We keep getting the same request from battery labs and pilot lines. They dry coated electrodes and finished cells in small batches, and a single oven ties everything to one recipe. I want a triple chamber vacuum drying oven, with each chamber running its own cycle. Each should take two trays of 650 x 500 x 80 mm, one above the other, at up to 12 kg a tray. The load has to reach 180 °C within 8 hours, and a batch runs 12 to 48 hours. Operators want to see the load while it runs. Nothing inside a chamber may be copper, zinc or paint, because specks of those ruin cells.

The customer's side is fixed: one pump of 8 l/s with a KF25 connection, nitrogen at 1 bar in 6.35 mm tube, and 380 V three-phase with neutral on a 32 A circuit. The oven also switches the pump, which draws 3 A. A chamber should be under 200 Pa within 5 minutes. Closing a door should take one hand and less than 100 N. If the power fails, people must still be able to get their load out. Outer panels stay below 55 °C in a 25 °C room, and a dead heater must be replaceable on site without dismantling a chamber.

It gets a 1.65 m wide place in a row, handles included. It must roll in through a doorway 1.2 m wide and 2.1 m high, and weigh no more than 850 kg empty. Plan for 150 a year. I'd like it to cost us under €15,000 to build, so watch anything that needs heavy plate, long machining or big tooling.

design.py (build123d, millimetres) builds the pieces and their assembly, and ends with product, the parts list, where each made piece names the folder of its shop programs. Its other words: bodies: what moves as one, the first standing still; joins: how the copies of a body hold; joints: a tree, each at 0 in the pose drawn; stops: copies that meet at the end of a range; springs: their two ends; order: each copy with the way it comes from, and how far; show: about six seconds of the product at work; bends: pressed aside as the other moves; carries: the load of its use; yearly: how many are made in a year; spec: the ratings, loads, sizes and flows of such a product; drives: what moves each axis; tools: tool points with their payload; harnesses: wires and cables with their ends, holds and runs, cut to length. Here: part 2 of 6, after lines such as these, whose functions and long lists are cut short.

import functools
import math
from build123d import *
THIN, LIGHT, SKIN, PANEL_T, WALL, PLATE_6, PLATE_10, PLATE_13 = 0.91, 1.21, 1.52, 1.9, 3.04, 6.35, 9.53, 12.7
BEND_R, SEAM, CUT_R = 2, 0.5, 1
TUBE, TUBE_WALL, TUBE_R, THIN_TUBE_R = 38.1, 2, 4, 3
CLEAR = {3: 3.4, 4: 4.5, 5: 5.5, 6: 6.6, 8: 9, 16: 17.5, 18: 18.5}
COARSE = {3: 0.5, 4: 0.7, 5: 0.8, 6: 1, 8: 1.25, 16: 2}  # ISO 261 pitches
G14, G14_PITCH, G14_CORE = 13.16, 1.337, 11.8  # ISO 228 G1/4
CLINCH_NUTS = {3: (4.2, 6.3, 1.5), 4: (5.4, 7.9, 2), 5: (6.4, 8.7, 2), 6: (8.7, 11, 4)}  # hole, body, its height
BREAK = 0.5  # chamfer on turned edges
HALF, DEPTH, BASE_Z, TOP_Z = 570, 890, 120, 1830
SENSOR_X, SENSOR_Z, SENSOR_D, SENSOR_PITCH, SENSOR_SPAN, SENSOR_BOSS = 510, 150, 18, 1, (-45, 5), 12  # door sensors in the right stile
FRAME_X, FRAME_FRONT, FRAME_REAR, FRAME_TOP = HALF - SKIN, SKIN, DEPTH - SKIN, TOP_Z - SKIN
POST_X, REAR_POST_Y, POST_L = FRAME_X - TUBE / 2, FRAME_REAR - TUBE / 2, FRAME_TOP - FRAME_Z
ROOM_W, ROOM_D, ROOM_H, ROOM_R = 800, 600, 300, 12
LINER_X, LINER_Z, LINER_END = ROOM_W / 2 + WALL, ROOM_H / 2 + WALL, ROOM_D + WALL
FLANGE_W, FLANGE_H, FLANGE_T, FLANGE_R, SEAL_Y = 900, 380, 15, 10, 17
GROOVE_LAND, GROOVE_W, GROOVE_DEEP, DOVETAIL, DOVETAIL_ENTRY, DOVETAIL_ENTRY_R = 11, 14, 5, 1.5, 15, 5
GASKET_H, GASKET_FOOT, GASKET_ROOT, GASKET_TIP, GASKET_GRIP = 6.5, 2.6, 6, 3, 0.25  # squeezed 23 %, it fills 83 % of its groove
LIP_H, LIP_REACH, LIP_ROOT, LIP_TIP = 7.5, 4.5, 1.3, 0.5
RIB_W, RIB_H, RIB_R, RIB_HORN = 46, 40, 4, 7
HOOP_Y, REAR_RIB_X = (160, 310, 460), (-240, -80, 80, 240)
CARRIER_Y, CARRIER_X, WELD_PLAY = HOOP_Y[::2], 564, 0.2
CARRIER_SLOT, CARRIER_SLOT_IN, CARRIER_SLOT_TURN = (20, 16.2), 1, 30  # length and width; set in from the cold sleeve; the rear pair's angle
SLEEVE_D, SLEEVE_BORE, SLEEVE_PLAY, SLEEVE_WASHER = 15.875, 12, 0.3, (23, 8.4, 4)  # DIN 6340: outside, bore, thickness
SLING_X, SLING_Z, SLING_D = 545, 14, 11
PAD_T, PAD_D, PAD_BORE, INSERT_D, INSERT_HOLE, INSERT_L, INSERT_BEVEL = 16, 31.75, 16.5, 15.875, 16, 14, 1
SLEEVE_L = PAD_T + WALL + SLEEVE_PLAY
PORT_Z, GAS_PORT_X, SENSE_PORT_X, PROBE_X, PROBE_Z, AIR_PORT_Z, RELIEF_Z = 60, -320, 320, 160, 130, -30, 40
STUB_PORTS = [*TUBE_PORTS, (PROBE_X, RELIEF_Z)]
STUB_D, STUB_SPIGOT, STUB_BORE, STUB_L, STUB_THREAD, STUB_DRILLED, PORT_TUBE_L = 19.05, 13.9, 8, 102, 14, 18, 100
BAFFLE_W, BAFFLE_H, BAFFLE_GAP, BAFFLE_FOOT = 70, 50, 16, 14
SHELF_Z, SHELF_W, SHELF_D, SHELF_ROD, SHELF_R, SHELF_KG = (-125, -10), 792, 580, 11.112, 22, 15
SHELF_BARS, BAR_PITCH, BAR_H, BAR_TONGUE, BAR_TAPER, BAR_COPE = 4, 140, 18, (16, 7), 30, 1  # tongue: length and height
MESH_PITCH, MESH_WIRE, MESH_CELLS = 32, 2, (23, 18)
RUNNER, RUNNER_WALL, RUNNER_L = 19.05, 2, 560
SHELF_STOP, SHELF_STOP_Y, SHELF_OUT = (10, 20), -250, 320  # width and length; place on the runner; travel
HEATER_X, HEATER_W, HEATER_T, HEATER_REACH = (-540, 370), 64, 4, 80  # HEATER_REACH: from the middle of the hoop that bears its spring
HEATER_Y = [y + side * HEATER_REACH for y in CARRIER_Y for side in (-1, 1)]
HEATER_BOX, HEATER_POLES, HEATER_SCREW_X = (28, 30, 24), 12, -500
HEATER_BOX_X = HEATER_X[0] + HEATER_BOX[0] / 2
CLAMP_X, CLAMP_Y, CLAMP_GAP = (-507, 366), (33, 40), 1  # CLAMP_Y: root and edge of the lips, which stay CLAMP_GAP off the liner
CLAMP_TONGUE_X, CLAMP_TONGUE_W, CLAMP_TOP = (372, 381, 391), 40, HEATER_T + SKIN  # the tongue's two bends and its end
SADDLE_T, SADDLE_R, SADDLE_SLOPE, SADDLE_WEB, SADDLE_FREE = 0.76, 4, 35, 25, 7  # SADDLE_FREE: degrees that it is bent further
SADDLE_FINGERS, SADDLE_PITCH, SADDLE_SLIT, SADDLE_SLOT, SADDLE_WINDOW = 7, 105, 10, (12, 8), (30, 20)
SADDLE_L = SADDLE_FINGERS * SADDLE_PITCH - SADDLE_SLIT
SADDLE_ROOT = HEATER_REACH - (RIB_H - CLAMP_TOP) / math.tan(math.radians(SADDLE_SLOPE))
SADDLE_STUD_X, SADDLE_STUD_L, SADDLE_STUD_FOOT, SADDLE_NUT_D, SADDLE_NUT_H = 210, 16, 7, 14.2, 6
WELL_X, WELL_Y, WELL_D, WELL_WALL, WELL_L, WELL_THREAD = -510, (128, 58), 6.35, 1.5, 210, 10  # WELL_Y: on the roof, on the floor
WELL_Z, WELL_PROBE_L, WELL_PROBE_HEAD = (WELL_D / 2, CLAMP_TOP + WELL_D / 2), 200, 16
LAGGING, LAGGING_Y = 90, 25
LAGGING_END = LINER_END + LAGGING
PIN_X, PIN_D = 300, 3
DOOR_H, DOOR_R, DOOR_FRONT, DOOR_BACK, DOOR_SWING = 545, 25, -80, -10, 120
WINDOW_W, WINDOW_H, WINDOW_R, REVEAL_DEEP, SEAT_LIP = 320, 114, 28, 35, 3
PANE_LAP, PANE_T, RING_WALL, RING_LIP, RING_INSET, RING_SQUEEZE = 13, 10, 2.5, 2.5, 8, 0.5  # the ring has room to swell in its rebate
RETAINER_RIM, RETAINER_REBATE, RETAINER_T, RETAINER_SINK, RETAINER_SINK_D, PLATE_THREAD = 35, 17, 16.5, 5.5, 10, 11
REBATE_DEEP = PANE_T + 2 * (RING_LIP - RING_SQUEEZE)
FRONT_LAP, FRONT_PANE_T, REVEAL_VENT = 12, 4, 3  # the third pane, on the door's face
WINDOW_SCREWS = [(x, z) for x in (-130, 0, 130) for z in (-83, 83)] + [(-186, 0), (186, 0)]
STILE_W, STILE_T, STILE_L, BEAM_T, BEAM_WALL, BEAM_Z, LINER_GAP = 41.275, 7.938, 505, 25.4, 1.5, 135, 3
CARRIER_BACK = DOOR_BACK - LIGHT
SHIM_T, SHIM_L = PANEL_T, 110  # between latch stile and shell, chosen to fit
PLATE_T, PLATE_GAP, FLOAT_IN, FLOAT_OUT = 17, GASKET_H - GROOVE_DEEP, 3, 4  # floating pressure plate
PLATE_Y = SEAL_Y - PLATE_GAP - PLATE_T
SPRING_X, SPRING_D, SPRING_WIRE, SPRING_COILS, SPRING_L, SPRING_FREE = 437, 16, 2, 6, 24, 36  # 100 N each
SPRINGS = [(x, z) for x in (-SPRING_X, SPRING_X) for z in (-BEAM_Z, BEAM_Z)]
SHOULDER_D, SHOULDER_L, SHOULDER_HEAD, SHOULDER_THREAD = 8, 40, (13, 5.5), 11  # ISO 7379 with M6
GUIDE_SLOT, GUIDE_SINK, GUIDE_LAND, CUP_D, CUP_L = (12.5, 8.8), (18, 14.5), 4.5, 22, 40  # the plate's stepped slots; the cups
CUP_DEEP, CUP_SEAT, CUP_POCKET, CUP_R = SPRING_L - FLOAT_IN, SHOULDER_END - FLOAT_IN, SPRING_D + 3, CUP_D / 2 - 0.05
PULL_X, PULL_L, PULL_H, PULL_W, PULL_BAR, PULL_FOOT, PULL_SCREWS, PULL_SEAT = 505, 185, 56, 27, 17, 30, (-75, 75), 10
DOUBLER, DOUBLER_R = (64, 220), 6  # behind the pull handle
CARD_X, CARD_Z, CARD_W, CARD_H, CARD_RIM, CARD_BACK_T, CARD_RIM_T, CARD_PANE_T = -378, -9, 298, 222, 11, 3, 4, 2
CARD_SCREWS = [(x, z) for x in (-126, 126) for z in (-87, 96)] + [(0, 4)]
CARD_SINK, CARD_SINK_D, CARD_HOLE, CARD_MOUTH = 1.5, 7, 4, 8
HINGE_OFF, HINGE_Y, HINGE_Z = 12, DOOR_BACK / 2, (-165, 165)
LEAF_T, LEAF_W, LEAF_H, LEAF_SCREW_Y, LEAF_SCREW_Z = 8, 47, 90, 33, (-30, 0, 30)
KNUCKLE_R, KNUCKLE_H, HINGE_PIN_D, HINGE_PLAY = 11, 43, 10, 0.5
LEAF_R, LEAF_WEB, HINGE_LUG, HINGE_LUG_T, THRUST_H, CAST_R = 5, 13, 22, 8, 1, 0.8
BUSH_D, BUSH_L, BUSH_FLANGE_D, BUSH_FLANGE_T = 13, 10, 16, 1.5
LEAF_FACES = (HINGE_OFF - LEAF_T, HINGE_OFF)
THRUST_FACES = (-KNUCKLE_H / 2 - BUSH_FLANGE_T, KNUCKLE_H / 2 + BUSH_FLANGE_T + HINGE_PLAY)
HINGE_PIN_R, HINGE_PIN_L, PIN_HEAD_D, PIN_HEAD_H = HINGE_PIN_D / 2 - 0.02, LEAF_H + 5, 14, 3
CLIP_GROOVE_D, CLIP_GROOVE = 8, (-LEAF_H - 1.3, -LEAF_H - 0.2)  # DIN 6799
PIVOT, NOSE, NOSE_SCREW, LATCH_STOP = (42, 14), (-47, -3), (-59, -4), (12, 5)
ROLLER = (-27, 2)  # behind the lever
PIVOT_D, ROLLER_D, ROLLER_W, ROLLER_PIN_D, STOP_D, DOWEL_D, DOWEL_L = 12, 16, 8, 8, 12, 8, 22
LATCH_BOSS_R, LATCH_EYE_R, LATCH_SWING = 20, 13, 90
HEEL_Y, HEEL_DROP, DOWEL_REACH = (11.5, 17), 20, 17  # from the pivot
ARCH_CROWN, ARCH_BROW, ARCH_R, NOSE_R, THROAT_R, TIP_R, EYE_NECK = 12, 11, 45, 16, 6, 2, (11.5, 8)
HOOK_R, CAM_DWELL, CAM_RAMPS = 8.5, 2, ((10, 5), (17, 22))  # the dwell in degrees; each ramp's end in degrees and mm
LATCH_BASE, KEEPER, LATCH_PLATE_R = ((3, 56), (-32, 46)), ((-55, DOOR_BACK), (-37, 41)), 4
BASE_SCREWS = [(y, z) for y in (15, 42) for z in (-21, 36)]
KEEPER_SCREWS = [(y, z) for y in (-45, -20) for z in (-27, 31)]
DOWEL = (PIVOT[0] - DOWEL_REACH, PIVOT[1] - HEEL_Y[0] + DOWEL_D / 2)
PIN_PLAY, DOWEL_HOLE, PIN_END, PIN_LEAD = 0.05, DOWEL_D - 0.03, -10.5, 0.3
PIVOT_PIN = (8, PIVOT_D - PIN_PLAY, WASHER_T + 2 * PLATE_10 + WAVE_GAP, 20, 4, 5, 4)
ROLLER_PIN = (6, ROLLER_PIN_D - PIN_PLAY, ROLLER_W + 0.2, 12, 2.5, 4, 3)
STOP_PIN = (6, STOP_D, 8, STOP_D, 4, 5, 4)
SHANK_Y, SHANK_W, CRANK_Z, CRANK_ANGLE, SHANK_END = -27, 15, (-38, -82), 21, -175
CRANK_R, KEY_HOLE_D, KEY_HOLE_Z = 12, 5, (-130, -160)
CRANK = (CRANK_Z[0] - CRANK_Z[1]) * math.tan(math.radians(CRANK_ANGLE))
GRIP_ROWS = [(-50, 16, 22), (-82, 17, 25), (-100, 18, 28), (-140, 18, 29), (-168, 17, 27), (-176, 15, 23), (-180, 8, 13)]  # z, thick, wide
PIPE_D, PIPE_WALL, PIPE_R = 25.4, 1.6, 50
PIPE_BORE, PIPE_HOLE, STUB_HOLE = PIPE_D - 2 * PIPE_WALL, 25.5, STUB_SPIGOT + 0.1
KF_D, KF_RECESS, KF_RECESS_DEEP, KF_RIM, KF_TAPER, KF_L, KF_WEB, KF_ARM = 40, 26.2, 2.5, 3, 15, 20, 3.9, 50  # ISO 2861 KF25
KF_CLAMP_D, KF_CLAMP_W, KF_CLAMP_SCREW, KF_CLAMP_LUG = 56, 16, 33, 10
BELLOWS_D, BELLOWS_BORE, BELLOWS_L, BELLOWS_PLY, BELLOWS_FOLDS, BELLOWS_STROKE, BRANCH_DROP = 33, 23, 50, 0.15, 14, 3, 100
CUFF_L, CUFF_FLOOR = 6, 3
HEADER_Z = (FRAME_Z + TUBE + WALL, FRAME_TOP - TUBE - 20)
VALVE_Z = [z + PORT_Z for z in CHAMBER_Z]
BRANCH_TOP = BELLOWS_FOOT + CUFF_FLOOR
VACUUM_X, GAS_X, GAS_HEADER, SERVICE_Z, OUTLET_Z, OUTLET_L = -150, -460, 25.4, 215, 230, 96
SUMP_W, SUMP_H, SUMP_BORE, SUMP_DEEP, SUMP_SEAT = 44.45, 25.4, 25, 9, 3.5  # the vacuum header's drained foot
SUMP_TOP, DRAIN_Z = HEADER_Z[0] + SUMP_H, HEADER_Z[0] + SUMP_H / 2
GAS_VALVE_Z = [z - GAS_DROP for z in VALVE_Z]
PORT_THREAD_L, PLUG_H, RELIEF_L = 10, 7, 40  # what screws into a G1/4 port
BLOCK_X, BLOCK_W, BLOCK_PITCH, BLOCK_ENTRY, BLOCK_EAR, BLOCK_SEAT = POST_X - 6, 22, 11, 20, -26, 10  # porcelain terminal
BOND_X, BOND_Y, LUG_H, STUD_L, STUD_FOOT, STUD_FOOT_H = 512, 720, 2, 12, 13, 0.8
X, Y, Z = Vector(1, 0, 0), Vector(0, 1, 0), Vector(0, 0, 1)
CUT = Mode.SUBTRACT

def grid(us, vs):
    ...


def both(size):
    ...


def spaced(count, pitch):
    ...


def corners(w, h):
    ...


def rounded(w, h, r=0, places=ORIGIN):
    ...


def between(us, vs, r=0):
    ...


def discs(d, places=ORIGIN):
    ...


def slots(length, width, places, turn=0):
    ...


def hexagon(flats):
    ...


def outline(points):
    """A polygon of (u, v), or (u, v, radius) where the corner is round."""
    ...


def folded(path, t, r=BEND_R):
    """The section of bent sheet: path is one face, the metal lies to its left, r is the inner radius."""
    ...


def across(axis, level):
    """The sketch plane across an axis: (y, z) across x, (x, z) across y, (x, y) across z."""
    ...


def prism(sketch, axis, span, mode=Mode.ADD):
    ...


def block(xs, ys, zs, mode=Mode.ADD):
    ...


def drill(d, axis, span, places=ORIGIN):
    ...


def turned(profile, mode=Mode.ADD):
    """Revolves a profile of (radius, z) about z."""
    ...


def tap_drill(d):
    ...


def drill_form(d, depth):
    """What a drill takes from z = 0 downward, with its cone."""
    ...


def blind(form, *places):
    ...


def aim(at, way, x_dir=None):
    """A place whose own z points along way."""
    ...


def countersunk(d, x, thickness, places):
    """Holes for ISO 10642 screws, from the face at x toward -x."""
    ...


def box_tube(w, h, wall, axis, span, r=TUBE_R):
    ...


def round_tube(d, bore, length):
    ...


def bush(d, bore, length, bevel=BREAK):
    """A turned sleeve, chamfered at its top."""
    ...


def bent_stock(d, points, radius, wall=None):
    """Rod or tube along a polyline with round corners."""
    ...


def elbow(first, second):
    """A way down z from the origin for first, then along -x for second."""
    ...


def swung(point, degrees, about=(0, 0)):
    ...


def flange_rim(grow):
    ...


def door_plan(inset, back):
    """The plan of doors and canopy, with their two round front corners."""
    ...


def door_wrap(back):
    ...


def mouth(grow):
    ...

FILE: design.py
def make_rear_wall():
    with BuildPart() as part:
        prism(mouth(WALL), "y", (0, WALL))
        drill(PIPE_D + WELD_PLAY, "y", (0, WALL), [(0, PORT_Z)])
        drill(STUB_SPIGOT + WELD_PLAY, "y", (0, WALL), STUB_PORTS)
    return part.part


def dovetail(edge):
    """The groove's section beside that edge of the mouth, as (place across it, y)."""
    inner, outer, neck = GROOVE_LAND, GROOVE_LAND + GROOVE_W, GROOVE_DEEP - GASKET_FOOT
    points = [(inner, 0), (inner, neck), (inner - DOVETAIL, GROOVE_DEEP), (outer + DOVETAIL, GROOVE_DEEP), (outer, neck), (outer, 0)]
    return [(edge + math.copysign(out, edge), y) for out, y in points]


def dovetail_entries():
    """The groove's four corners as (x, z, radius): they have the dovetail's full width, and let its cutter in."""
    inner, outer, end = ROOM_R + GROOVE_LAND - DOVETAIL, ROOM_R + GROOVE_LAND + GROOVE_W + DOVETAIL, -DOVETAIL_ENTRY
    r = DOVETAIL_ENTRY_R
    points = [(end, inner, r), (inner, inner, inner), (inner, end, r), (outer, end, r), (outer, outer, outer), (end, outer, r)]
    return [[(sx * (ROOM_W / 2 - ROOM_R + u), sz * (ROOM_H / 2 - ROOM_R + v), radius) for u, v, radius in points] for sx, sz in corners(2, 2)]


def make_chamber_flange():
    """The gasket's groove is a 60 degree dovetail along its four straights."""
    with BuildPart() as part:
        prism(flange_rim(0) - mouth(0), "y", (0, FLANGE_T))
        prism(mouth(GROOVE_LAND + GROOVE_W) - mouth(GROOVE_LAND), "y", (0, GROOVE_DEEP), CUT)
        for entry in dovetail_entries():
            prism(outline(entry), "y", (0, GROOVE_DEEP), CUT)
        for side in both(1):
            prism(outline([p[::-1] for p in dovetail(side * ROOM_H / 2)]), "x", both(ROOM_W / 2 - ROOM_R), CUT)
            prism(outline(dovetail(side * ROOM_W / 2)), "z", both(ROOM_H / 2 - ROOM_R), CUT)
    return part.part


def make_door_gasket():
    """One piece, drawn free, from y = 0 at the groove's floor. The springs lay its outward lip down, so that the pump can take hold;
    the atmosphere then squeezes the bead until the plate lands on the flange."""
    middle, root, tip, foot = GROOVE_LAND + GROOVE_W / 2, GASKET_ROOT / 2, GASKET_TIP / 2, GROOVE_W / 2 + GASKET_GRIP

    def flank(mode, *points):
        loft([across("y", -h) * mouth(middle + out) for out, h in points], ruled=True, mode=mode)

    with BuildPart() as part:
        flank(Mode.ADD, (foot + DOVETAIL, 0), (foot, GASKET_FOOT))
        flank(Mode.ADD, (root, GASKET_FOOT), (tip + LIP_TIP, GASKET_H - LIP_ROOT), (LIP_REACH + LIP_TIP, LIP_H - LIP_TIP), (LIP_REACH + LIP_TIP, LIP_H))
        flank(CUT, (-foot - DOVETAIL, 0), (-foot, GASKET_FOOT))
        flank(CUT, (-root, GASKET_FOOT), (-tip, GASKET_H))
        flank(CUT, (tip, GASKET_H), (LIP_REACH, LIP_H))
    return part.part


def rib(half_length):
    """A channel along x, its legs standing on z = 0."""
    w = RIB_W / 2
    prism(folded([(w, 0), (w, RIB_H), (-w, RIB_H), (-w, 0)], WALL, RIB_R), "x", both(half_length))


def make_long_rib():
    with BuildPart() as part:
        rib(LINER_X + RIB_H)
    return part.part


def make_side_rib():
    """Its web runs on into the roof and floor ribs as two tongues, so that the hoop's corners carry bending.
    Its legs are coped to the liner's round corners, and the weld runs on round them without a stop."""
    neck, w, root, tip = RIB_W / 2 - WALL - RIB_R, (RIB_W - WELD_PLAY) / 2 - WALL, LINER_Z + WALL, LINER_Z + RIB_H - WALL
    half = [(LINER_Z, neck), (root, neck), (root, w), (tip, w, RIB_R)]
    r = ROOM_R + WALL
    with BuildPart() as part:
        rib(LINER_Z)
        for side in both(1):
            prism(outline([(side * p[0], edge * p[1], *p[2:]) for edge in both(1) for p in half[::-edge]]), "z", (RIB_H - WALL, RIB_H))
            horn = between((side * (LINER_Z - r), side * LINER_Z), (-RIB_HORN, WALL)) - discs(2 * r, [(side * (LINER_Z - r), -r)])
            for edge in both(1):
                prism(horn, "y", (edge * (RIB_W / 2 - WALL), edge * RIB_W / 2))
    return part.part


def make_short_rib():
    with BuildPart() as part:
        rib(LINER_Z)
    return part.part


def carrier_rib(turn):
    """A floor rib that runs on to the bearers. The chamber's four slots point at the middle of its front rib, which so stays
    where it is while the hot chamber grows round it. A hole in either leg takes a 0.5 t shackle."""
    with BuildPart() as part:
        rib(CARRIER_X)
        for side in both(1):
            middle = swung((side * (POST_X - CARRIER_SLOT_IN), 0), -side * turn, (side * POST_X, 0))
            prism(slots(*CARRIER_SLOT, [middle], -side * turn), "z", (0, RIB_H), CUT)
        drill(SLING_D, "y", both(RIB_W), grid(both(SLING_X), [SLING_Z]))
    return part.part


def make_carrier_rib():
    return carrier_rib(0)


def make_rear_carrier_rib():
    return carrier_rib(CARRIER_SLOT_TURN)


def make_chamber_pad():
    return round_tube(PAD_D, PAD_BORE, PAD_T)


def make_chamber_sleeve():
    """Screw and washer clamp only this, steel on steel; the rib slides round it on the pad.
    Its wide bore lets the flange be set 2 each way to the door."""
    return bush(SLEEVE_D, SLEEVE_BORE, SLEEVE_L)


def make_port_stub():
    """Its shoulder is z = 0; G1/4 at the outer end."""
    with BuildPart() as part:
        turned([(STUB_BORE / 2, -WALL), (STUB_SPIGOT / 2, -WALL), (STUB_SPIGOT / 2, 0), (STUB_D / 2, 0), (STUB_D / 2, STUB_L - BREAK),
                (STUB_D / 2 - BREAK, STUB_L), (STUB_BORE / 2, STUB_L)])
        blind(drill_form(G14_CORE, STUB_DRILLED), Pos(0, 0, STUB_L))
        drill(G14, "z", (STUB_L - STUB_THREAD, STUB_L))
    return part.part


def make_port_tube():
    return round_tube(PIPE_D, PIPE_BORE, PORT_TUBE_L)


def make_port_baffle():
    """Keeps the gas jet off the load and flakes out of the valve."""
    w = BAFFLE_W / 2
    path = [(w + BAFFLE_FOOT, 0), (w, 0), (w, -BAFFLE_GAP), (-w, -BAFFLE_GAP), (-w, 0), (-w - BAFFLE_FOOT, 0)]
    with BuildPart() as part:
        prism(folded(path, SKIN), "z", both(BAFFLE_H / 2))
    return part.part


def make_shelf_runner():
    """A channel with its back on x = 0."""
    with BuildPart() as part:
        block((0, RUNNER), both(RUNNER_L / 2), both(RUNNER / 2))
        block((RUNNER_WALL, RUNNER), both(RUNNER_L / 2), both(RUNNER / 2 - RUNNER_WALL), CUT)
    return part.part


def make_shelf_stop():
    """The shelf slides on one in the mouth of each runner, and on one under each side rod. They meet, and the shelf is lifted over to take it out."""
    with BuildPart() as part:
        prism(rounded(*SHELF_STOP, CUT_R), "z", (-SKIN, 0))
    return part.part


ROD_X, ROD_Y = (SHELF_W - SHELF_ROD) / 2, (SHELF_D - SHELF_ROD) / 2
SHELF_PATH = [Vector(*p) for p in ((ROD_X, SEAM / 2), (ROD_X, ROD_Y), (-ROD_X, ROD_Y), (-ROD_X, -ROD_Y), (ROD_X, -ROD_Y), (ROD_X, -SEAM / 2))]


def make_shelf_frame():
    """One rod, butt welded in the middle of a side."""
    return bent_stock(SHELF_ROD, SHELF_PATH, SHELF_R)


def make_shelf_bar():
    """Stands on edge from runner to runner; its tongues are coped to the side rods, and pass inside the runners."""
    (length, height), top = BAR_TONGUE, SHELF_ROD / 2
    end = ROD_X - SHELF_ROD / 2 + BAR_COPE
    half = [(end, top), (end, top - height), (end - length, top - height), (end - length - BAR_TAPER, top - BAR_H)]
    with BuildPart() as part:
        prism(outline(half + [(-x, z) for x, z in half[::-1]]), "y", both(WALL / 2))
        drill(SHELF_ROD, "y", both(WALL / 2), grid(both(ROD_X), [0]))
        fillet([e for e in part.edges().filter_by(Axis.Y) if abs(e.center().X) > end - BAR_COPE * 0.9], BREAK)
    return part.part


def make_shelf_mesh():
    (columns, rows), (width, depth) = MESH_CELLS, [n * MESH_PITCH + MESH_WIRE for n in MESH_CELLS]
    with BuildPart() as part:
        prism(rounded(MESH_WIRE, depth, 0, grid(spaced(columns + 1, MESH_PITCH), [0])), "z", (0, MESH_WIRE))
        prism(rounded(width, MESH_WIRE, 0, grid([0], spaced(rows + 1, MESH_PITCH))), "z", (MESH_WIRE, 2 * MESH_WIRE))
    return part.part


# ---------------------------------------------------------------- heaters and insulation

def make_heater_element():
    """A closed, steel-clad plate on z = 0. Its cold end stands out of the blanket, with a tapped eyelet and a covered porcelain terminal."""
    length, width, height = HEATER_BOX
    with BuildPart() as part:
        prism(between(HEATER_X, both(HEATER_W / 2), 4), "z", (0, HEATER_T))
        drill(4, "z", (0, HEATER_T), [(HEATER_SCREW_X, 0)])
        prism(rounded(length, width, 3, [(HEATER_BOX_X, 0)]), "z", (-height, 0))
        drill(8, "z", (-height, 6 - height), [(HEATER_BOX_X + u, 0) for u in both(HEATER_POLES / 2)])
    return part.part


def make_heater_clamp():
    """A backing bar that lies on the element and spreads the spring's force; only the tongue at its right end is tacked to the liner.
    The element slides in from the left between its lips; one screw holds and earths it."""
    half = list(zip(CLAMP_Y, (HEATER_T, CLAMP_GAP)))
    with BuildPart() as part:
        prism(folded([(-y, z) for y, z in half[::-1]] + half, SKIN), "x", CLAMP_X)
        prism(folded([(CLAMP_X[1], HEATER_T), *zip(CLAMP_TONGUE_X, (HEATER_T, 0, 0))], SKIN), "y", both(CLAMP_TONGUE_W / 2))
        drill(CLEAR[4], "z", (HEATER_T, CLAMP_TOP), [(HEATER_SCREW_X, 0)])
    return part.part


def make_heater_spring():
    """A saddle of spring strip, pulled down on a rib by two studs. Its wings are slit into fingers, whose ends press the clamps on either side,
    and so the elements on to the wall, every 105 and with about 160 N to an element."""
    half = [(SADDLE_ROOT, RIB_H), (HEATER_REACH, CLAMP_TOP)]
    with BuildPart() as part:
        prism(folded([(-y, z) for y, z in half[::-1]] + half, SADDLE_T, SADDLE_R), "x", both(SADDLE_L / 2))
        for side in both(1):
            slits = slots(HEATER_REACH, SADDLE_SLIT, grid(spaced(SADDLE_FINGERS - 1, SADDLE_PITCH), [side * (SADDLE_WEB + HEATER_REACH / 2)]), 90)
            extrude(Pos(0, side * SADDLE_ROOT, RIB_H) * Rot(-side * SADDLE_SLOPE, 0, 0) * slits, RIB_H / 2, both=True, mode=CUT)
        drill(SADDLE_SLOT[1], "z", (RIB_H, RIB_H + SADDLE_T), [(-SADDLE_STUD_X, 0)])
        for size, places in ((SADDLE_SLOT, [SADDLE_STUD_X]), (SADDLE_WINDOW, both(PIN_X))):
            prism(slots(*size, grid(places, [0])), "z", (RIB_H, RIB_H + SADDLE_T), CUT)
    return part.part


def make_heater_stud():
    return weld_stud(6, SADDLE_STUD_L, SADDLE_STUD_FOOT)


def make_heater_nut():
    with BuildPart() as part:
        prism(hexagon(10), "z", (0, SADDLE_NUT_H))
        turned([(0, 0), (SADDLE_NUT_D / 2, 0), (SADDLE_NUT_D / 2, 1.1), (4.5, 2.1), (0, 2.1)])
        with Locations(Rot(180, 0, 0)):
            CounterSinkHole(3, 3.6, SADDLE_NUT_H, 90)
    return part.part


def make_thermowell():
    """Led out through the blanket to the left; its mouth at z = 0 is tapped M4. The controller's is welded on the roof itself,
    behind the front element; the limiter's on the clamp of the floor's front element, the hottest place."""
    with BuildPart() as part:
        prism(discs(WELL_D) - discs(WELL_D - 2 * WELL_WALL), "z", (-WELL_L, 0))
        drill(4, "z", (-WELL_THREAD, 0))
    return part.part


def make_wall_thermocouple():
    """From z = 0 at the well's mouth."""
    tip, neck = -WELL_PROBE_L, 2 - WELL_THREAD
    with BuildPart() as part:
        turned([(0, tip), (1.5, tip, 1), (1.5, neck), (2, neck), (2, 0), (3, 0), (3, WELL_PROBE_HEAD), (0, WELL_PROBE_HEAD)])
        prism(hexagon(7), "z", (0, 6))
    return part.part


def heated_blanket(well):
    """On z = 0: strips 40 thick between the ribs, bevelled along the springs, and a layer of 50 over all. Heaters, nuts and well dent it."""
    half = [(SADDLE_ROOT + 1, RIB_H + 1), (HEATER_REACH + 1, CLAMP_TOP + 1), (HEATER_REACH + 1, 0)]
    with BuildPart() as part:
        block(both(LINER_X + LAGGING), (LAGGING_Y, LAGGING_END), (0, LAGGING))
        prism(rounded(RIB_W + 1, 2 * RIB_H, 0, grid(HOOP_Y, [0])), "x", both(LINER_X + RIB_H + 0.5), CUT)
        prism(rounded(2 * CLAMP_Y[1] + 2, 2 * CLAMP_TOP, 0, grid(HEATER_Y, [0])), "x", (CLAMP_X[0], CLAMP_TONGUE_X[2] + 1), CUT)
        for y in CARRIER_Y:
            prism(outline([(y + side * u, z) for side in both(1) for u, z in half[::side]]), "x", both(SADDLE_L / 2 + 1), CUT)
        drill(SADDLE_NUT_D + 1, "z", (0, RIB_H + SADDLE_STUD_L + 1), grid(both(SADDLE_STUD_X), CARRIER_Y))
        prism(rounded(WELL_D + 1, 2 * WELL_Z[well] + WELL_D + 1, 0, [(WELL_Y[well], 0)]), "x", (WELL_X, WELL_X + WELL_L + 1), CUT)
        drill(PIN_D, "z", (0, LAGGING), grid(both(PIN_X), CARRIER_Y))
    return part.part


def make_roof_insulation():
    return heated_blanket(0)


def make_floor_insulation():
    with BuildPart() as part:
        mirror(heated_blanket(1), Plane.XY)
        prism(rounded(RIB_W + 1, 2 * RIB_H, 0, grid(CARRIER_Y, [0])), "x", both(CARRIER_X), CUT)
    return part.part


def make_side_insulation():
    """Against x = 0, in the same two layers."""
    with BuildPart() as part:
        block((0, LAGGING), (LAGGING_Y, LAGGING_END), both(LINER_Z))
        prism(rounded(2 * RIB_H, RIB_W + 1, 0, grid([0], HOOP_Y)), "z", both(LINER_Z), CUT)
        drill(PIN_D, "x", (0, LAGGING), grid(CARRIER_Y, [0]))
    return part.part


def make_rear_insulation():
    with BuildPart() as part:
        block(both(LINER_X), (0, LAGGING), both(LINER_Z))
        prism(rounded(RIB_W + 1, 2 * RIB_H, 0, grid(REAR_RIB_X, [0])), "z", both(LINER_Z), CUT)
        drill(KF_D + 2, "y", (0, LAGGING), [(0, PORT_Z)])
        drill(22, "y", (0, LAGGING), STUB_PORTS)
        drill(PIN_D, "y", (0, LAGGING), grid(REAR_RIB_X[::3], [0]))
    return part.part


def make_insulation_pin():
    """A cup-head pin, stud welded to a rib through the blanket."""
    with BuildPart() as part:
        prism(discs(30), "z", (0, 1))
        prism(discs(PIN_D), "z", (RIB_H - LAGGING, 0))
    return part.part


def weld_stud(d, length, foot):
    with BuildPart() as part:
        turned([(0, 0), (foot / 2, 0), (foot / 2, STUD_FOOT_H), (d / 2, STUD_FOOT_H), (d / 2, length - BREAK), (d / 2 - BREAK, length), (0, length)])
    return part.part


def make_weld_stud():
    return weld_stud(5, STUD_L, STUD_FOOT)


def make_heater_terminal():
    """A three-way porcelain block with one ear; the wires enter along x."""
    with BuildPart() as part:
        prism(rounded(BLOCK_W, 3.5 * BLOCK_PITCH, 3), "z", (0, BLOCK_ENTRY + 10))
        prism(between(both(8), (BLOCK_EAR - 7, 0), 3), "z", (0, BLOCK_SEAT))
        drill(CLEAR[5], "z", (0, BLOCK_SEAT), [(0, BLOCK_EAR)])
        drill(6, "z", (BLOCK_ENTRY + 6, BLOCK_ENTRY + 10), grid(both(5), spaced(3, BLOCK_PITCH)))
        for side in both(1):
            drill(5, "x", (side * 4, side * BLOCK_W / 2), grid(spaced(3, BLOCK_PITCH), [BLOCK_ENTRY]))
    return part.part


# ---------------------------------------------------------------- door

def window(grow):
    return rounded(WINDOW_W + 2 * grow, WINDOW_H + 2 * grow, WINDOW_R + grow)


def door_hinge_holes():
    return [(HINGE_Y - LEAF_SCREW_Y, h + s) for h in HINGE_Z for s in LEAF_SCREW_Z]


def make_door_shell():
    face = (DOOR_FRONT, DOOR_FRONT + SKIN)
    with BuildPart() as part:
        prism(door_wrap(DOOR_BACK), "z", both(DOOR_H / 2))
        prism(window(SKIN), "y", face, CUT)
        drill(CLEAR[6], "y", face, grid([PULL_X], PULL_SCREWS))
        drill(CLINCH_NUTS[3][0], "y", face, [(CARD_X + x, CARD_Z + z) for x, z in CARD_SCREWS])
        drill(CLEAR[6], "x", (-HALF, SKIN - HALF), door_hinge_holes())
        drill(CLEAR[5], "x", (HALF - SKIN, HALF), KEEPER_SCREWS)
    return part.part


def make_pull_doubler():
    """Spot welded inside the shell; it spreads the handle's load."""
    with BuildPart() as part:
        prism(rounded(*DOUBLER, DOUBLER_R), "y", (0, WALL))
        drill(CLINCH_NUTS[6][0], "y", (0, WALL), grid([0], PULL_SCREWS))
    return part.part


def make_door_cap():
    with BuildPart() as part:
        prism(door_plan(SKIN, DOOR_BACK), "z", both(SKIN / 2))
    return part.part


def make_window_reveal():
    """A strip whose ends are butt welded at the top. The hole in its foot lets the air behind the front pane expand."""
    with BuildPart() as part:
        prism(window(SKIN) - window(0), "y", (0, REVEAL_DEEP))
        block(both(SEAM / 2), (0, REVEAL_DEEP), (0, WINDOW_H), CUT)
        drill(REVEAL_VENT, "z", (-WINDOW_H, 0), [(0, REVEAL_DEEP / 2)])
    return part.part


def make_window_seat():
    with BuildPart() as part:
        prism(window(RETAINER_RIM) - window(-SEAT_LIP), "y", (0, PLATE_6))
        drill(5, "y", (0, PLATE_6), WINDOW_SCREWS)
    return part.part


def make_window_pane():
    with BuildPart() as part:
        prism(window(PANE_LAP), "z", (0, PANE_T))
    return part.part


def make_front_pane():
    """Glued on the door's face at y = 0; it keeps hands off the hot glass."""
    with BuildPart() as part:
        prism(window(FRONT_LAP), "y", (-FRONT_PANE_T, 0))
    return part.part


def make_pane_seal():
    """A channel ring round the pane's edge, drawn free."""
    span = (-RING_LIP, PANE_T + RING_LIP)
    with BuildPart() as part:
        prism(window(PANE_LAP + RING_WALL) - window(RING_INSET), "z", span)
        prism(window(PANE_LAP), "z", (0, PANE_T), CUT)
    return part.part


def make_pane_retainer():
    """Seats metal to metal on z = 0, which sets the squeeze of the seal's lips."""
    with BuildPart() as part:
        prism(window(RETAINER_RIM) - window(0), "z", (0, RETAINER_T))
        prism(window(RETAINER_REBATE), "z", (0, REBATE_DEEP), CUT)
        with Locations(*[(x, y, RETAINER_T) for x, y in WINDOW_SCREWS]):
            CounterBoreHole(CLEAR[5] / 2, RETAINER_SINK_D / 2, RETAINER_SINK)
    return part.part

def make_door_insulation():
    span = (0, CARRIER_BACK - BEAM_T - DOOR_FRONT - SKIN)
    with BuildPart() as part:
        block(both(HALF - DOOR_R), span, both(DOOR_H / 2 - SKIN))
        prism(window(RETAINER_RIM + 0.5), "y", span, CUT)
        prism(rounded(*[side + 2 for side in DOUBLER], 0, [(PULL_X, 0)]), "y", (0, WALL), CUT)
        drill(26, "y", span, grid([PULL_X], PULL_SCREWS))
        drill(26, "y", (PLATE_Y - FLOAT_IN - CUP_L - DOOR_FRONT - SKIN - 1, span[1]), SPRINGS)
        drill(10, "y", span, [(CARD_X + x, CARD_Z + z) for x, z in CARD_SCREWS])
    return part.part


def make_door_liner():
    with BuildPart() as part:
        block(both(FRAME_X - SHIM_T), (0, LIGHT), both(DOOR_H / 2 - SKIN - LINER_GAP / 2))
        prism(window(RETAINER_RIM + LINER_GAP), "y", (0, LIGHT), CUT)
        drill(CUP_D + LINER_GAP, "y", (0, LIGHT), SPRINGS)
    return part.part


def make_door_beam():
    with BuildPart() as part:
        box_tube(BEAM_T, TUBE, BEAM_WALL, "x", (STILE_T - FRAME_X, FRAME_X - SHIM_T - STILE_T), THIN_TUBE_R)
        drill(CUP_D, "y", both(BEAM_T / 2), grid(both(SPRING_X), [0]))
    return part.part


def stile(d, places):
    """A flat bar with its rear edge on y = 0."""
    with BuildPart() as part:
        block(both(STILE_T / 2), (-STILE_W, 0), both(STILE_L / 2))
        drill(d, "x", both(STILE_T / 2), [(y - CARRIER_BACK, z) for y, z in places])
    return part.part


def make_hinge_stile():
    return stile(6, door_hinge_holes())


def make_latch_stile():
    return stile(5, KEEPER_SCREWS)


def make_stile_shim():
    """The carrier is narrower than the shell; this fills what is left under the keeper's screws."""
    with BuildPart() as part:
        prism(between((CARRIER_BACK - STILE_W, DOOR_BACK), both(SHIM_L / 2), BEND_R), "x", (-SHIM_T, 0))
        drill(CLEAR[6], "x", (-SHIM_T, 0), KEEPER_SCREWS)
    return part.part


def make_guide_cup():
    """From z = 0 at its mouth: the spring's pocket, then the seat and the thread of the shoulder screw. The welding jig's four pins set the cups."""
    with BuildPart() as part:
        turned([(0, 0), (CUP_R - BREAK, 0), (CUP_R, BREAK), (CUP_R, CUP_L), (0, CUP_L)])
        for d, depth in ((CUP_POCKET, CUP_DEEP), (SHOULDER_D, CUP_SEAT), (6, CUP_L)):
            drill(d, "z", (0, depth))
    return part.part


def make_plate_spring():
    return round_tube(SPRING_D, SPRING_D - 2 * SPRING_WIRE, SPRING_L)


def make_shoulder_screw():
    """ISO 7379, from z = 0 at the shoulder's end."""
    r, head, top = SHOULDER_D / 2 - 0.02, SHOULDER_HEAD[0] / 2, SHOULDER_L + SHOULDER_HEAD[1]
    with BuildPart() as part:
        turned([*shank(6, SHOULDER_THREAD), (r, 0), (r, SHOULDER_L), (head, SHOULDER_L), (head, top), (0, top)])
        prism(hexagon(4), "z", (top - 3.3, top), CUT)
    return part.part


def guide_slots(size):
    """They point at the plate's middle: they centre it, and let it grow as it heats."""
    return [slots(*size, [(x, z)], math.degrees(math.atan2(z, x))) for x, z in SPRINGS]


def make_pressure_plate():
    """y = 0 is the air side. The window's screw holes are blind. Four stepped slots outside the gasket take the shoulder screws from the
    chamber's side, so that the plate comes off the hung door and lays springs and both windows open."""
    with BuildPart() as part:
        prism(flange_rim(0) - window(0), "y", (0, PLATE_T))
        for size, start in ((GUIDE_SLOT, 0), (GUIDE_SINK, GUIDE_LAND)):
            for slot in guide_slots(size):
                prism(slot, "y", (start, PLATE_T), CUT)
        drill(5, "y", (0, PLATE_THREAD), WINDOW_SCREWS)
        blind(drill_form(tap_drill(5), PLATE_THREAD + 3 * COARSE[5]), *[aim((x, 0, z), -Y) for x, z in WINDOW_SCREWS])
    return part.part


@functools.cache
def pull_form():
    """The bridge handle with its screw caps on, standing out from y = 0."""
    end, gap = PULL_L / 2, PULL_L / 2 - PULL_FOOT
    inner = PULL_BAR - PULL_H
    with BuildPart() as part:
        prism(outline([(0, -end), (-PULL_H, -end, 36), (-PULL_H, end, 36), (0, end), (0, gap), (inner, gap, 10), (inner, -gap, 10), (0, -gap)]), "x",
              both(PULL_W / 2))
        fillet([e for e in part.edges() if abs(e.center().X) > PULL_W / 2 - 0.1 and e.center().Y < -0.1], 6)
    return part.part


def pull_cap_zone(side):
    points = [(-PULL_H - 2, 55), (-PULL_H + 6, 58), (-PULL_H + 15, 86, 28), (-3, 88), (-3, PULL_L), (-PULL_H - 2, PULL_L)]
    return outline([(p[0], side * p[1], *p[2:]) for p in points])


def make_pull_handle():
    with BuildPart() as part:
        add(pull_form())
        for side in both(1):
            prism(pull_cap_zone(side), "x", both(PULL_W), CUT)
        drill(CLEAR[6], "y", (-PULL_SEAT, 0), grid([0], PULL_SCREWS))
        drill(11, "y", (-PULL_H, -PULL_SEAT), grid([0], PULL_SCREWS))
    return part.part


def make_pull_cap():
    with BuildPart() as part:
        add(pull_form())
        prism(pull_cap_zone(1), "x", both(PULL_W), Mode.INTERSECT)
        prism(discs(11, [(0, PULL_SCREWS[1])]), "y", (-45, -25))
    return part.part


def make_card_back():
    """Its holes are wide, so that the acrylic can grow on the steel."""
    with BuildPart() as part:
        prism(rounded(CARD_W, CARD_H, CUT_R), "z", (0, CARD_BACK_T))
        with Locations(*[(x, y, CARD_BACK_T) for x, y in CARD_SCREWS]):
            CounterBoreHole(CARD_HOLE / 2, CARD_SINK_D / 2, CARD_SINK)
    return part.part


def make_card_rim():
    """Open at the top, where the job card slides in."""
    with BuildPart() as part:
        prism(rounded(CARD_W, CARD_H, CUT_R), "z", (0, CARD_RIM_T))
        block(both(CARD_W / 2 - CARD_RIM), (CARD_RIM - CARD_H / 2, CARD_H), (0, CARD_RIM_T), CUT)
    return part.part


def make_card_pane():
    """The holes let a key through to the screws."""
    with BuildPart() as part:
        block(both(CARD_W / 2 - CARD_RIM), (CARD_RIM - CARD_H / 2, CARD_H / 2 - CARD_MOUTH), (0, CARD_PANE_T))
        drill(CARD_HOLE, "z", (0, CARD_PANE_T), CARD_SCREWS)
    return part.part


# ---------------------------------------------------------------- door hinge

def knuckle(side, stock, *lugs):
    """The section of a knuckle, with the web that ties it to its leaf."""
    face, seat = LEAF_FACES[0], HINGE_OFF + stock
    web = outline([(0, 0), (seat, 0), (seat, side * LEAF_WEB), (face, side * LEAF_WEB), (0, side * (LEAF_WEB - face))])
    with BuildSketch() as shape:
        Circle(KNUCKLE_R)
        add([web, *lugs])
        fillet([v for v in shape.vertices() if math.isclose(Vector(v).length, KNUCKLE_R, abs_tol=0.01)], CAST_R)
    return shape.sketch


def leaf(side, stock):
    """The plate toward +y or -y of the pin; stock: what the mill takes off its seat."""
    root, tip = side * (KNUCKLE_R + 1), side * LEAF_W
    plate = outline([(root, -LEAF_H / 2), (tip, -LEAF_H / 2, LEAF_R), (tip, LEAF_H / 2, LEAF_R), (root, LEAF_H / 2)])
    prism(plate, "x", (LEAF_FACES[0], HINGE_OFF + stock))


def body_leaf_casting(stock=0):
    """Two knuckles, with thrust bosses that face the bushes' flanges."""
    with BuildPart() as part:
        leaf(1, stock)
        for side, face in zip(both(1), THRUST_FACES):
            prism(knuckle(1, stock), "z", (face + side * THRUST_H, side * LEAF_H / 2))
            prism(discs(BUSH_FLANGE_D), "z", (face - side * stock, face + side * THRUST_H))
    return part.part


def door_leaf_casting(stock=0):
    """Its lug lands on the body leaf when the door is fully open."""
    face = LEAF_FACES[0]
    lug = [(face, 0), (face, HINGE_LUG), (face - HINGE_LUG_T, HINGE_LUG), (1 - KNUCKLE_R, 0)]
    with BuildPart() as part:
        leaf(-1, stock)
        prism(knuckle(-1, stock, outline([swung(p, DOOR_SWING) for p in lug])), "z", both(KNUCKLE_H / 2 - THRUST_H))
        prism(discs(BUSH_FLANGE_D), "z", both(KNUCKLE_H / 2 + stock))
        drill(BUSH_D - 1, "z", both(KNUCKLE_H))
    return part.part


def make_body_leaf():
    with BuildPart() as part:
        add(body_leaf_casting())
        with Locations((0, 0, LEAF_H / 2)):
            CounterSinkHole(HINGE_PIN_D / 2, HINGE_PIN_D / 2 + BREAK, LEAF_H, 90)
        drill(CLEAR[6], "x", LEAF_FACES, grid([LEAF_SCREW_Y], LEAF_SCREW_Z))
    return part.part


def make_door_leaf():
    with BuildPart() as part:
        add(door_leaf_casting())
        drill(BUSH_D, "z", both(KNUCKLE_H / 2))
        drill(CLEAR[6], "x", LEAF_FACES, grid([-LEAF_SCREW_Y], LEAF_SCREW_Z))
    return part.part


def make_hinge_bush():
    bore = HINGE_PIN_D / 2 + 0.01
    with BuildPart() as part:
        turned([(bore, BUSH_FLANGE_T), (BUSH_FLANGE_D / 2, BUSH_FLANGE_T), (BUSH_FLANGE_D / 2, 0), (BUSH_D / 2, 0),
                (BUSH_D / 2, BUSH_FLANGE_T - BUSH_L), (bore, BUSH_FLANGE_T - BUSH_L)])
    return part.part


HINGE_PIN_SHANK = [(HINGE_PIN_R - 1, -HINGE_PIN_L), (HINGE_PIN_R, 1 - HINGE_PIN_L), (HINGE_PIN_R, 0), (PIN_HEAD_D / 2, 0)]


def make_hinge_pin():
    """Hangs by its head from z = 0; the groove takes a DIN 6799 clip."""
    with BuildPart() as part:
        turned([(0, -HINGE_PIN_L), *HINGE_PIN_SHANK, (PIN_HEAD_D / 2, PIN_HEAD_H - BREAK), (PIN_HEAD_D / 2 - BREAK, PIN_HEAD_H), (0, PIN_HEAD_H)])
        prism(discs(HINGE_PIN_D) - discs(CLIP_GROOVE_D), "z", CLIP_GROOVE, CUT)
    return part.part


def make_hinge_clip():
    with BuildPart() as part:
        prism(discs(16) - discs(8), "z", (0, 1))
        block((0, 8), both(3.3), (0, 1), CUT)
    return part.part


# ---------------------------------------------------------------- latch

def make_latch_base():
    with BuildPart() as part:
        prism(between(*LATCH_BASE, LATCH_PLATE_R), "x", (0, PLATE_13))
        countersunk(5, PLATE_13, PLATE_13, BASE_SCREWS)
        for d, place in ((8, PIVOT), (6, LATCH_STOP), (DOWEL_HOLE, DOWEL)):
            drill(d, "x", (0, PLATE_13), [place])
    return part.part


def make_latch_keeper():
    with BuildPart() as part:
        prism(between(*KEEPER, LATCH_PLATE_R), "x", (0, PLATE_13))
        countersunk(5, PLATE_13, PLATE_13, KEEPER_SCREWS)
        drill(6, "x", (0, PLATE_13), [ROLLER])
    return part.part


def latch_arch():
    """From the eye at the pivot over to the nose; the heel under the eye meets the dowel and ends the lift."""
    (py, pz), (ry, rz) = PIVOT, NOSE
    top, under, rear, front, low = pz + LATCH_EYE_R, LATCH_STOP[1] + STOP_D / 2, py + HEEL_Y[1], ry - LATCH_BOSS_R, rz - LATCH_BOSS_R
    heel_y, heel_z, throat = py + HEEL_Y[0], pz - HEEL_DROP, SHANK_Y + SHANK_W / 2
    neck, chin = EYE_NECK
    back = [(rear, heel_z, TIP_R), (rear, top, LATCH_EYE_R), (ry + ARCH_CROWN, top, ARCH_R), (front, rz + ARCH_BROW, NOSE_R), (front, low, NOSE_R)]
    belly = [(throat, low), (throat, under, THROAT_R), (py - neck, under, TIP_R), (py - chin, pz - neck, THROAT_R), (heel_y, pz - neck, DOWEL_D / 2 + 1)]
    return outline([*back, *belly, (heel_y, heel_z)])


def cam_flank(out):
    """The dwell's start, middle and end and the ramps' ends, so far beyond the roller's centre."""
    arm = Vector(*ROLLER) - Vector(*PIVOT)
    steps = ((-CAM_DWELL, 0), (0, 0), (CAM_DWELL, 0), *CAM_RAMPS)
    return [swung(Vector(*ROLLER) + arm.normalized() * (out + rise), degrees, PIVOT) for degrees, rise in steps]


def make_latch_cam(stock=0):
    """The hook catches the roller 19 out: a steep ramp draws the door in, a gentle one presses the plate's springs, and a dwell holds it."""
    top, middle, knee, shin, lip = cam_flank(ROLLER_D / 2 - stock)
    roof, rear, crown = LATCH_STOP[1] + STOP_D / 2, SHANK_Y + SHANK_W, ROLLER[0]
    with BuildPart() as part:
        prism(latch_arch(), "x", (0, PLATE_10))
        with BuildSketch(Plane.YZ):
            with BuildLine():
                ThreePointArc(top, middle, knee)
                Polyline(knee, shin, lip, (rear, lip[1]), (rear, roof), (crown, roof))
                RadiusArc((crown, roof), top, -HOOK_R)
            make_face()
        extrude(amount=PLATE_10, dir=X, mode=CUT)
        drill(PIVOT_D, "x", (0, PLATE_10), [PIVOT])
        drill(5, "x", (0, PLATE_10), [NOSE_SCREW])
    return part.part


@functools.cache
def make_latch_lever():
    """Covers the cam; its shank is cranked out for the fingers, and the grip keys into two holes."""
    shank_side = folded([(0, 0), (0, CRANK_Z[0]), (CRANK, CRANK_Z[1]), (CRANK, SHANK_END)], PLATE_10, CRANK_R)
    with BuildPart() as part:
        prism(latch_arch(), "x", (0, PLATE_10))
        prism(shank_side, "y", (SHANK_Y - SHANK_W / 2, SHANK_Y + SHANK_W / 2))
        drill(KEY_HOLE_D, "x", (CRANK, CRANK + PLATE_10), grid([SHANK_Y], KEY_HOLE_Z))
        drill(PIVOT_D, "x", (0, PLATE_10), [PIVOT])
        drill(CLEAR[5], "x", (0, PLATE_10), [NOSE_SCREW])
    return part.part


def make_latch_grip():
    slope = math.tan(math.radians(CRANK_ANGLE))
    with BuildPart() as part:
        loft([across("z", z) * rounded(t, w, 0.42 * t, [(PLATE_10 / 2 + min((CRANK_Z[0] - z) * slope, CRANK), SHANK_Y)]) for z, t, w in GRIP_ROWS], ruled=True)
        add(make_latch_lever(), mode=CUT)
    return part.part


def relief(d):
    """Radius and width of the groove in which a metric thread ends."""
    return round(d / 2 - 0.7 * COARSE[d], 1), math.ceil(3 * COARSE[d]) / 2


def pin_profile(thread, d, length, head_d):
    return [(relief(thread)[0], PIN_END), (thread / 2, PIN_END + thread / 2 - relief(thread)[0]), (thread / 2, 0), (d / 2 - PIN_LEAD, 0), (d / 2, PIN_LEAD),
            *[(d / 2, length), (head_d / 2, length)] * (head_d > d)]


def shoulder_pin(thread, d, length, head_d, head_h, flats, deep):
    """A pin with a hexagon socket that screws into a latch plate, up to its shoulder at z = 0, with thread lock."""
    top, (root, width) = length + head_h, relief(thread)
    with BuildPart() as part:
        turned([(0, PIN_END), *pin_profile(thread, d, length, head_d), (head_d / 2, top - BREAK), (head_d / 2 - BREAK, top), (0, top)])
        prism(discs(thread + 1) - discs(2 * root), "z", (-width, 0), CUT)
        blind(drill_form(flats + 0.1, deep + 1), Pos(0, 0, top))
        prism(hexagon(flats), "z", (top - deep, top), CUT)
    return part.part


def make_latch_pivot():
    return shoulder_pin(*PIVOT_PIN)


def make_roller_pin():
    return shoulder_pin(*ROLLER_PIN)


def make_latch_stop():
    return shoulder_pin(*STOP_PIN)


def make_latch_roller():
    return bush(ROLLER_D, ROLLER_PIN_D, ROLLER_W)


def make_latch_dowel():
    with BuildPart() as part:
        prism(discs(DOWEL_D), "z", (0, DOWEL_L))
        chamfer(part.edges().filter_by(GeomType.CIRCLE), BREAK)
    return part.part


def make_door_switch():
    """An inductive sensor; z = 0 is the stile's face."""
    with BuildPart() as part:
        prism(discs(SENSOR_D), "z", SENSOR_SPAN)
    return part.part


# ---------------------------------------------------------------- vacuum and nitrogen

KF_BACK = [(PIPE_D / 2, -KF_L), (PIPE_D / 2, -KF_RIM - (KF_D - PIPE_D) / 2 * math.tan(math.radians(KF_TAPER))), (KF_D / 2, -KF_RIM)]
KF_BORE = [(KF_RECESS / 2, 0), (KF_RECESS / 2, -KF_RECESS_DEEP), (PIPE_BORE / 2, -KF_RECESS_DEEP)]


def make_kf_flange():
    """ISO 2861 KF25, its face on z = 0 and its weld neck toward -z."""
    with BuildPart() as part:
        turned([*KF_BACK, (KF_D / 2, 0), *KF_BORE, (PIPE_BORE / 2, -KF_L)])
    return part.part


def make_centring_ring():
    with BuildPart() as part:
        prism(discs(26), "z", both(KF_WEB / 2 + 2))
        prism(discs(28), "z", both(KF_WEB / 2))
        drill(24, "z", both(KF_WEB / 2 + 2))
    return part.part


def make_kf_o_ring():
    with BuildPart() as part:
        Torus(16.5, 2.5)
    return part.part


def make_kf_clamp_half():
    """One of two like halves: a clear lug and a tapped lug."""
    slope, rim, root, bore = math.tan(math.radians(KF_TAPER)), KF_WEB / 2 + KF_RIM, KF_D / 2 + 2.2, PIPE_D / 2 + 1.8
    flank = [(bore, KF_CLAMP_W / 2), (bore, rim + (KF_D / 2 - bore) * slope), (root, rim - (root - KF_D / 2) * slope)]
    with BuildPart() as part:
        prism(discs(KF_CLAMP_D), "z", both(KF_CLAMP_W / 2))
        block(both(KF_CLAMP_SCREW + 6), (0, KF_CLAMP_LUG), both(KF_CLAMP_W / 2))
        turned([(0, KF_CLAMP_W / 2), *flank, *[(r, -z) for r, z in flank[::-1]], (0, -KF_CLAMP_W / 2)], CUT)
        block(both(KF_CLAMP_D), (-KF_CLAMP_D, 1), both(KF_CLAMP_W), CUT)
        drill(CLEAR[5], "y", (0, KF_CLAMP_LUG), [(KF_CLAMP_SCREW, 0)])
        drill(5, "y", (0, KF_CLAMP_LUG), [(-KF_CLAMP_SCREW, 0)])
    return part.part


def make_bellows():
    return round_tube(BELLOWS_D, BELLOWS_BORE, BELLOWS_L)


CUFF_BORE = [(PIPE_HOLE / 2, CUFF_L), (PIPE_HOLE / 2, CUFF_FLOOR), (PIPE_BORE / 2, CUFF_FLOOR)]
CUFF_RIM = [(BELLOWS_D / 2 - BREAK, CUFF_L), (BELLOWS_D / 2, CUFF_L - BREAK)]


def make_bellows_cuff():
    """The last fold of the bellows is welded to its rim on z = 0; its socket takes the pipe."""
    with BuildPart() as part:
        turned([(PIPE_BORE / 2, 0), (BELLOWS_D / 2, 0), *CUFF_RIM[::-1], *CUFF_BORE])
    return part.part


BRANCH_PATH = elbow(BRANCH_DROP, -VACUUM_X - TUBE / 2 + PIPE_WALL)


def make_branch_pipe():
    return bent_stock(PIPE_D, BRANCH_PATH, PIPE_R, PIPE_WALL)


def make_outlet_pipe():
    return round_tube(PIPE_D, PIPE_BORE, OUTLET_L)


def make_vacuum_header():
    with BuildPart() as part:
        box_tube(TUBE, TUBE, PIPE_WALL, "z", (0, HEADER_Z[1] - SUMP_TOP), THIN_TUBE_R)
        drill(PIPE_HOLE, "x", (0, TUBE), [(0, z - BRANCH_TOP - BRANCH_DROP - SUMP_TOP) for z in VALVE_Z])
        drill(PIPE_HOLE, "y", (0, TUBE), [(0, OUTLET_Z - SUMP_TOP)])
    return part.part


def make_header_sump():
    """The vacuum header's foot, on z = 0: condensate and rinse run down its cone and out by the drain, whose bore is the lowest point."""
    with BuildPart() as part:
        prism(rounded(SUMP_W, SUMP_W), "z", (0, SUMP_H))
        blind(drill_form(SUMP_BORE, SUMP_DEEP), Pos(0, 0, SUMP_H))
        for d, depth in ((STUB_HOLE, SUMP_SEAT), (STUB_BORE, SUMP_W / 2)):
            blind(drill_form(d, depth), aim((0, SUMP_W / 2, SUMP_H / 2), Y))
    return part.part


def make_drain_plug():
    """It seats on z = 0."""
    with BuildPart() as part:
        prism(discs(G14), "z", (-PORT_THREAD_L, 0))
        prism(hexagon(19), "z", (0, PLUG_H))
    return part.part


def make_relief_valve():
    """It seats on z = 0. Its sprung poppet lies between the two bores, and the vacuum draws it shut."""
    with BuildPart() as part:
        add(make_drain_plug())
        turned([(0, 0), (9, 0), (9, RELIEF_L, 1), (0, RELIEF_L)])
        drill(STUB_BORE, "z", (-PORT_THREAD_L, PLUG_H))
        drill(STUB_BORE, "z", (RELIEF_L - PLUG_H, RELIEF_L))
    return part.part


def make_gas_header():
    low, high = HEADER_Z
    with BuildPart() as part:
        box_tube(GAS_HEADER, GAS_HEADER, PIPE_WALL, "z", (0, high - low), THIN_TUBE_R)
        drill(STUB_HOLE, "x", (0, GAS_HEADER), [(0, z - low) for z in GAS_VALVE_Z])
        drill(STUB_HOLE, "y", (0, GAS_HEADER), [(0, SERVICE_Z - low)])
    return part.part
